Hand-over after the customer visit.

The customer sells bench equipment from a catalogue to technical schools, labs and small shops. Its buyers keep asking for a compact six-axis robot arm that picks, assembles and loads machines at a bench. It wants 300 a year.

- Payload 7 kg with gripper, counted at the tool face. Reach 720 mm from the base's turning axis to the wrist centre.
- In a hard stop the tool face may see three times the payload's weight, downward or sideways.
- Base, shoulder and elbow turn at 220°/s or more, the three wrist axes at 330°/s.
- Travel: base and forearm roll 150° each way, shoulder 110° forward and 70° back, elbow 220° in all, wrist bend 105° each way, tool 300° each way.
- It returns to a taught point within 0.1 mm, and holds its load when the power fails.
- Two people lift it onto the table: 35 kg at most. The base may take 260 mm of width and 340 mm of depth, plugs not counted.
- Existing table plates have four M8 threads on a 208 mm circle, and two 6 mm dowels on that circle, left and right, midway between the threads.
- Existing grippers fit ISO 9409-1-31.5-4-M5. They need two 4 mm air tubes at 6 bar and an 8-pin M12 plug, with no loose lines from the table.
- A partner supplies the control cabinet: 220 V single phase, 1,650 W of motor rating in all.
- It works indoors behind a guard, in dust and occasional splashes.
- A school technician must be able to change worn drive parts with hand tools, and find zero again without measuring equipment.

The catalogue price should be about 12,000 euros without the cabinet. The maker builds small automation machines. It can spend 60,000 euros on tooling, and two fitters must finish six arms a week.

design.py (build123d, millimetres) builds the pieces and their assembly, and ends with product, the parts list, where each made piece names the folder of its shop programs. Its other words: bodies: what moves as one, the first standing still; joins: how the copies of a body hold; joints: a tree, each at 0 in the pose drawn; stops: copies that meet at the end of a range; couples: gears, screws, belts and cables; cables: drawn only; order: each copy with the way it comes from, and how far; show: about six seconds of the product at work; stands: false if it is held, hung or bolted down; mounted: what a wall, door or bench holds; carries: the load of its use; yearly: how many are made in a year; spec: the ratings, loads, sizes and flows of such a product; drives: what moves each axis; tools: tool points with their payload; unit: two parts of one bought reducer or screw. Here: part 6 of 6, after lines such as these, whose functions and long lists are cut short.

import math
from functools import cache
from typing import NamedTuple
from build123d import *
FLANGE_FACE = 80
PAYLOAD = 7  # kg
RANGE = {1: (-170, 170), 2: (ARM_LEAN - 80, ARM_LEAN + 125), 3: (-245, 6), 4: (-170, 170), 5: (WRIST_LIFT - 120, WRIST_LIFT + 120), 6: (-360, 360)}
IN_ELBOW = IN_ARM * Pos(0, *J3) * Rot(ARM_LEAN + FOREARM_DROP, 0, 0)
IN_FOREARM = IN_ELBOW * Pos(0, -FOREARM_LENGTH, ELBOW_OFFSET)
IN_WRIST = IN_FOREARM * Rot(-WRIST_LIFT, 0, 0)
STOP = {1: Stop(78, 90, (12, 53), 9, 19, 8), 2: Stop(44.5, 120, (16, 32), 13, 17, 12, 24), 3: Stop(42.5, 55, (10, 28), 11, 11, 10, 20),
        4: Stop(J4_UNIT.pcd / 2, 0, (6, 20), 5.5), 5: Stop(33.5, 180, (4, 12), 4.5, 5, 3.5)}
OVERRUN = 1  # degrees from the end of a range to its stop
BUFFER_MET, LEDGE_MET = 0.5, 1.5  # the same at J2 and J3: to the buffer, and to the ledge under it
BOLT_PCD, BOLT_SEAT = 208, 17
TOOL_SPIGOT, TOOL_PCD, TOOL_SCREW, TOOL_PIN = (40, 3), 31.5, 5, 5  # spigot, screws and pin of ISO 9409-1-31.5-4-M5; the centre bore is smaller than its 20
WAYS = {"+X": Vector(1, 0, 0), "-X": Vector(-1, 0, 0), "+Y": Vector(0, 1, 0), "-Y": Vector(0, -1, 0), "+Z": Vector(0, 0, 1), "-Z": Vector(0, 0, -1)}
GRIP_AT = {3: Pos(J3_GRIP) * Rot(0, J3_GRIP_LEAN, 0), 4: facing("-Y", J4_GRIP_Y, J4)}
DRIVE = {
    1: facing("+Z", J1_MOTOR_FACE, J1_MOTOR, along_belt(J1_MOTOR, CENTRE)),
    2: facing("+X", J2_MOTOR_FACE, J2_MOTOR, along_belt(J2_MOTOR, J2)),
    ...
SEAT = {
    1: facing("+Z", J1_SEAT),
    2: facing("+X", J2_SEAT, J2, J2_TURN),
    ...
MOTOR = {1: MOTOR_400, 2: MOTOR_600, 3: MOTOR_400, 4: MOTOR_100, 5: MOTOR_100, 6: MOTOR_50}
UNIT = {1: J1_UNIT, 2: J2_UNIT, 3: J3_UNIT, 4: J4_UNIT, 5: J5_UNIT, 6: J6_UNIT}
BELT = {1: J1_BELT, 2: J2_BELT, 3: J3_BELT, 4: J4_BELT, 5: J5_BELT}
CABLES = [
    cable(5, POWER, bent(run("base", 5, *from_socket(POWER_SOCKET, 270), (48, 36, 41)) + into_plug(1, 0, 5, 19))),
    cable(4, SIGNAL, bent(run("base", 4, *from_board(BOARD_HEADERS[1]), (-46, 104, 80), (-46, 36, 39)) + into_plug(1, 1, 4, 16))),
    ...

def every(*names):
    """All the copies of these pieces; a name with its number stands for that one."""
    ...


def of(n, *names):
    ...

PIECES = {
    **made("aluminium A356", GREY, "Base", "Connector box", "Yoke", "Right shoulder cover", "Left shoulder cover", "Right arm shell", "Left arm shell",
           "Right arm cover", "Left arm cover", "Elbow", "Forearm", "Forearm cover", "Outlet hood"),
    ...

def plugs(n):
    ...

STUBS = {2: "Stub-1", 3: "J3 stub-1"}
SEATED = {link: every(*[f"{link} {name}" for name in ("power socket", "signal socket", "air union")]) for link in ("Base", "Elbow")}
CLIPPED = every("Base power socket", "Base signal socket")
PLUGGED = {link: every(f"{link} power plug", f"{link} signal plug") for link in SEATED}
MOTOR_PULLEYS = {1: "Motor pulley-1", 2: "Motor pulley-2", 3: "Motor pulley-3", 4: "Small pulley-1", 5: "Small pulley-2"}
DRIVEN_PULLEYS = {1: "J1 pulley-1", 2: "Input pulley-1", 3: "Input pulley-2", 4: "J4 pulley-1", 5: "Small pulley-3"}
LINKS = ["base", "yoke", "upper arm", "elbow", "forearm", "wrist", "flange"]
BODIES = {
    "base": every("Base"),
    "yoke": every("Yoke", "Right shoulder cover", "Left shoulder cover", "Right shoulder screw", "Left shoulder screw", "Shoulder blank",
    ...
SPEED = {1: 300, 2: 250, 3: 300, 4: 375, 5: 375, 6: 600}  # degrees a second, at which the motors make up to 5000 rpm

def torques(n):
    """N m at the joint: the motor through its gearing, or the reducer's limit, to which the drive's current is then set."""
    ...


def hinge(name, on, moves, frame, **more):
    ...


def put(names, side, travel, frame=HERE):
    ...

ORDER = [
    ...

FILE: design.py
    {"group": "J6 gear", "steps": [{"put": every(*of(6, "ring gear", "flexspline"))}, put("Flange dowel", "-Y", 10, IN_WRIST), put("J6 wave generator", "+Y", 20, IN_WRIST)]},
    put("@J6 gear", "-Y", 20, IN_WRIST), put("J6 ring screw", "-Y", 35, IN_WRIST), put("J6 end screw", "-Y", 25, IN_WRIST), put("J6 end cap", "-Y", 10, IN_WRIST),
    put("Tool flange", "-Y", 10, IN_WRIST), put("Flange screw", "-Y", 20, IN_WRIST), put("Zero plug-1, Zero plug-2, Zero plug-3", "-X", 35),
    {"group": "hood", "steps": [{"put": ["Outlet hood-1"]}, put("Tool socket, Air outlet", "-Y", 15, IN_FOREARM), put("Hood inlet", "-Z", 10, IN_FOREARM)]},
    put("@hood", "+Z", 20, IN_FOREARM), put("Hood screw", "+Z", 55, IN_FOREARM), put("Tool plug, Outlet tube", "-Y", 20, IN_FOREARM),
    {"group": "box", "steps": [{"put": ["Connector box-1"]}, put("Power socket, Signal socket, Air inlet", "+Y", 20), put("Socket screw", "+Y", 20),
                               put("Battery board, Earth terminal, Brake terminal, Earth washer", "-Y", 55), put("Earth lug", "-Y", 55), put("Board screw, Terminal screw, Earth screw", "-Y", 55)]},
    put("@box", "+Y", 20), put("Box screw", "+Y", 70), put("Power plug, Signal plug, Inlet tube", "+Y", 25),
    {"group": "battery", "steps": [{"put": ["Battery lid-1"]}, put("Battery holder", "-Y", 10), put("Holder screw", "+Y", 10), put("Cell", "-Y", 30)]},
    put("Battery gasket", "+Y", 10), put("@battery", "+Y", 35), put("Battery lid screw", "+Y", 12),
    put("Bottom gasket", "-Z", 10), put("Bottom lid", "-Z", 10), put("Bottom lid screw", "-Z", 15),
    *[put(f"Elbow {name}", "+Y", 15, IN_ELBOW) for name in ("gasket", "lid", "lid screw")],
    *[put(f"Wrist {name}", "+Y", 10, IN_WRIST) for name in ("gasket", "lid", "lid screw")],
    *[put(name, side, 35) for k, hand, side in ((1, "Right", "+X"), (2, "Left", "-X")) for name in (
        f"{hand} shoulder cover", f"{hand} shoulder screw", f"{hand} arm cover", f"{hand} arm cover screw", f"Forearm gasket-{k}", f"Forearm cover-{k}", f"{hand} forearm screw")],
    *[put(f"{link} blank-{k}, {link} blank-{k + 1}", side, 10) for k, side in ((1, "+X"), (3, "-X")) for link in ("Shoulder", "Arm", "Forearm")],
]
PRESSED = [
    ("J1 seal-1", "Base-1"), ("J2 seal-1", "Right arm shell-1"), ("J3 seal-1", "Elbow-1"), ("J4 seal-1", "Elbow-1"), ("J1 sleeve-1", "Yoke-1"), ("J4 sleeve-1", "Forearm-1"),
    ("Support outer ring-1", "Left arm shell-1"), ("Support outer ring-2", "Elbow-1"), ("Wrist outer ring-1", "Forearm-1"), ("J6 end cap-1", "J6 flexspline-1"),
    *[(f"Input inner ring-{k}", f"Input shaft-{(k + 1) // 2}") for k in (1, 2, 3, 4)], *[(f"J{n} cable grip-1", "Elbow plug holder-1") for n in GRIP_AT],
    *[(f"Dowel-{k}", "Right arm shell-1") for k in (1, 2)],
    *[(f"J{n} stop pin-1", f"{link}-1") for n, link in zip(STOP, ("Yoke", "Yoke", "Elbow", "Elbow", "Forearm"))], ("J1 buffer-1", "J1 stop pin-1"),
    *[(f"Zero plug-{k}", f"{link}-1") for k, link in enumerate(("Yoke", "Left arm shell", "Forearm"), 1)],
    *[(pin, "Wrist-1") for pin in every("J5 dowel", "Adapter dowel")], ("Flange dowel-1", "J6 flexspline-1"), ("J6 seal-1", "J6 adapter-1"), ("J5 cable grip-1", "Trunnion-1"),
    *[(f"J5 inner ring-{k}", "J5 wave generator-1") for k in (1, 2)],
    *[(name, f"{link} plug holder-1") for link, names in SEATED.items() for name in names if name not in CLIPPED],
    # Each plug has a latch
    *[(name, f"J{n} encoder-1") for n in MOTOR for name in plugs(n)], *[(name, name.replace("plug", "socket")) for names in PLUGGED.values() for name in names],
    # A collet in each push-in fitting holds its tube
    *[(f"{end} tube-{k}", f"Air {end.lower()}-{k}") for end in ("Inlet", "Outlet") for k in (1, 2)],
]
# What meets just beyond the lower end of each range, and beyond the upper
STOPPED = {1: [["J1 buffer-1", "Base-1"]] * 2, 2: [["J2 stop pin-1", f"J2 buffer-{k}"] for k in (2, 1)], 3: [["J3 stop pin-1", f"J3 buffer-{k}"] for k in (1, 2)],
           4: [["J4 stop pin-1", "J4 stop dog-1"]] * 2, 5: [["J5 stop pin-1", "Wrist-1"]] * 2}

product = {
    "name": "APE compact six-axis robot arm",
    "yearly": 300,
    "pieces": PIECES,
    "bodies": BODIES,
    "joins": [*[[a, b, "press"] for a, b in PRESSED], ["Cell-1", "Battery holder-1", "snap"], *[[f"Cable bush-{n - 1}", name, "snap"] for n, name in STUBS.items()],
              *[[socket, "Base plug holder-1", "snap"] for socket in CLIPPED],
              *[[buffer, "Left arm shell-1", "glue"] for buffer in every("J2 buffer", "J3 buffer")], ["J4 cable tie-1", "J4 brake-1", "tie"], ["J5 cable tie-1", "Cable guide-1", "tie"]],
    "joints": [
        *[hinge(f"J{n}", LINKS[n - 1], LINKS[n], SEAT[n], range=list(RANGE[n])) for n in RANGE],
        *[hinge(f"J{n} input", LINKS[n - 1], f"J{n} input", SEAT[n]) for n in BELT],
        *[hinge(f"J{n} rotor", LINKS[n - 1], f"J{n} rotor", DRIVE[n] if n in BELT else SEAT[n]) for n in MOTOR],
    ],
    "stops": [{"joint": f"J{n}", "at": end + sign * (BUFFER_MET if STOP[n].buffer else OVERRUN), "between": pair}
              for n, pairs in STOPPED.items() for end, sign, pair in zip(RANGE[n], (-1, 1), pairs)],
    "couples": [
        *[{"follows": f"J{n} input" if n in BELT else f"J{n} rotor", "drive": f"J{n}", "ratio": -unit.ratio, "between": every(*of(n, "wave generator", "flexspline")), "unit": True}
          for n, unit in UNIT.items()],
        *[{"follows": f"J{n} rotor", "drive": f"J{n} input", "between": [MOTOR_PULLEYS[n], DRIVEN_PULLEYS[n]], "belt": f"J{n} belt-1"} for n in BELT],
    ],
    "drives": [{"joint": f"J{n}", "by": every(*of(n, "stator", "rotor")), **torques(n), "speed": speed, "brake": True} for n, speed in SPEED.items()],
    "tools": [{"on": "Tool flange-1", "at": list((IN_WRIST * Pos(0, -FLANGE_FACE, 0)).position), "payload_kg": PAYLOAD}],
    "cables": CABLES,
    "order": ORDER,
    "show": [
        {"move": {"J1": -70, "J2": 85, "J3": -35, "J5": 42}, "seconds": 1.5},
        {"move": {"J2": 100, "J3": -38, "J5": 30, "J6": 90}, "seconds": 0.7},
        {"move": {"J2": 55, "J3": -45, "J5": 80}, "seconds": 0.8},
        {"move": {"J1": 105, "J2": 75, "J3": -65, "J4": 90, "J5": -60, "J6": -270}, "seconds": 1.7},
        {"move": {f"J{n}": 0 for n in RANGE}, "seconds": 1.5},
    ],
    "carries": [{"on": ["Tool flange-1"], "newtons": round(PAYLOAD * 9.81)}],
    "stands": False,
    "mounted": ["Base-1"],
    "spec": {"grams": 30000, "volts": 220, "watts": sum(motor.watts for motor in MOTOR.values()), "mates": [["Tool flange-1", f"PCD {TOOL_PCD}"], ["Base-1", f"PCD {BOLT_PCD}"]],
             # The payload in a stop at three times its weight
             "loads": [{"on": "Tool flange-1", "newtons": round(3 * PAYLOAD * 9.81), "way": list(WAYS[side])} for side in ("-Z", "+X")]},
}
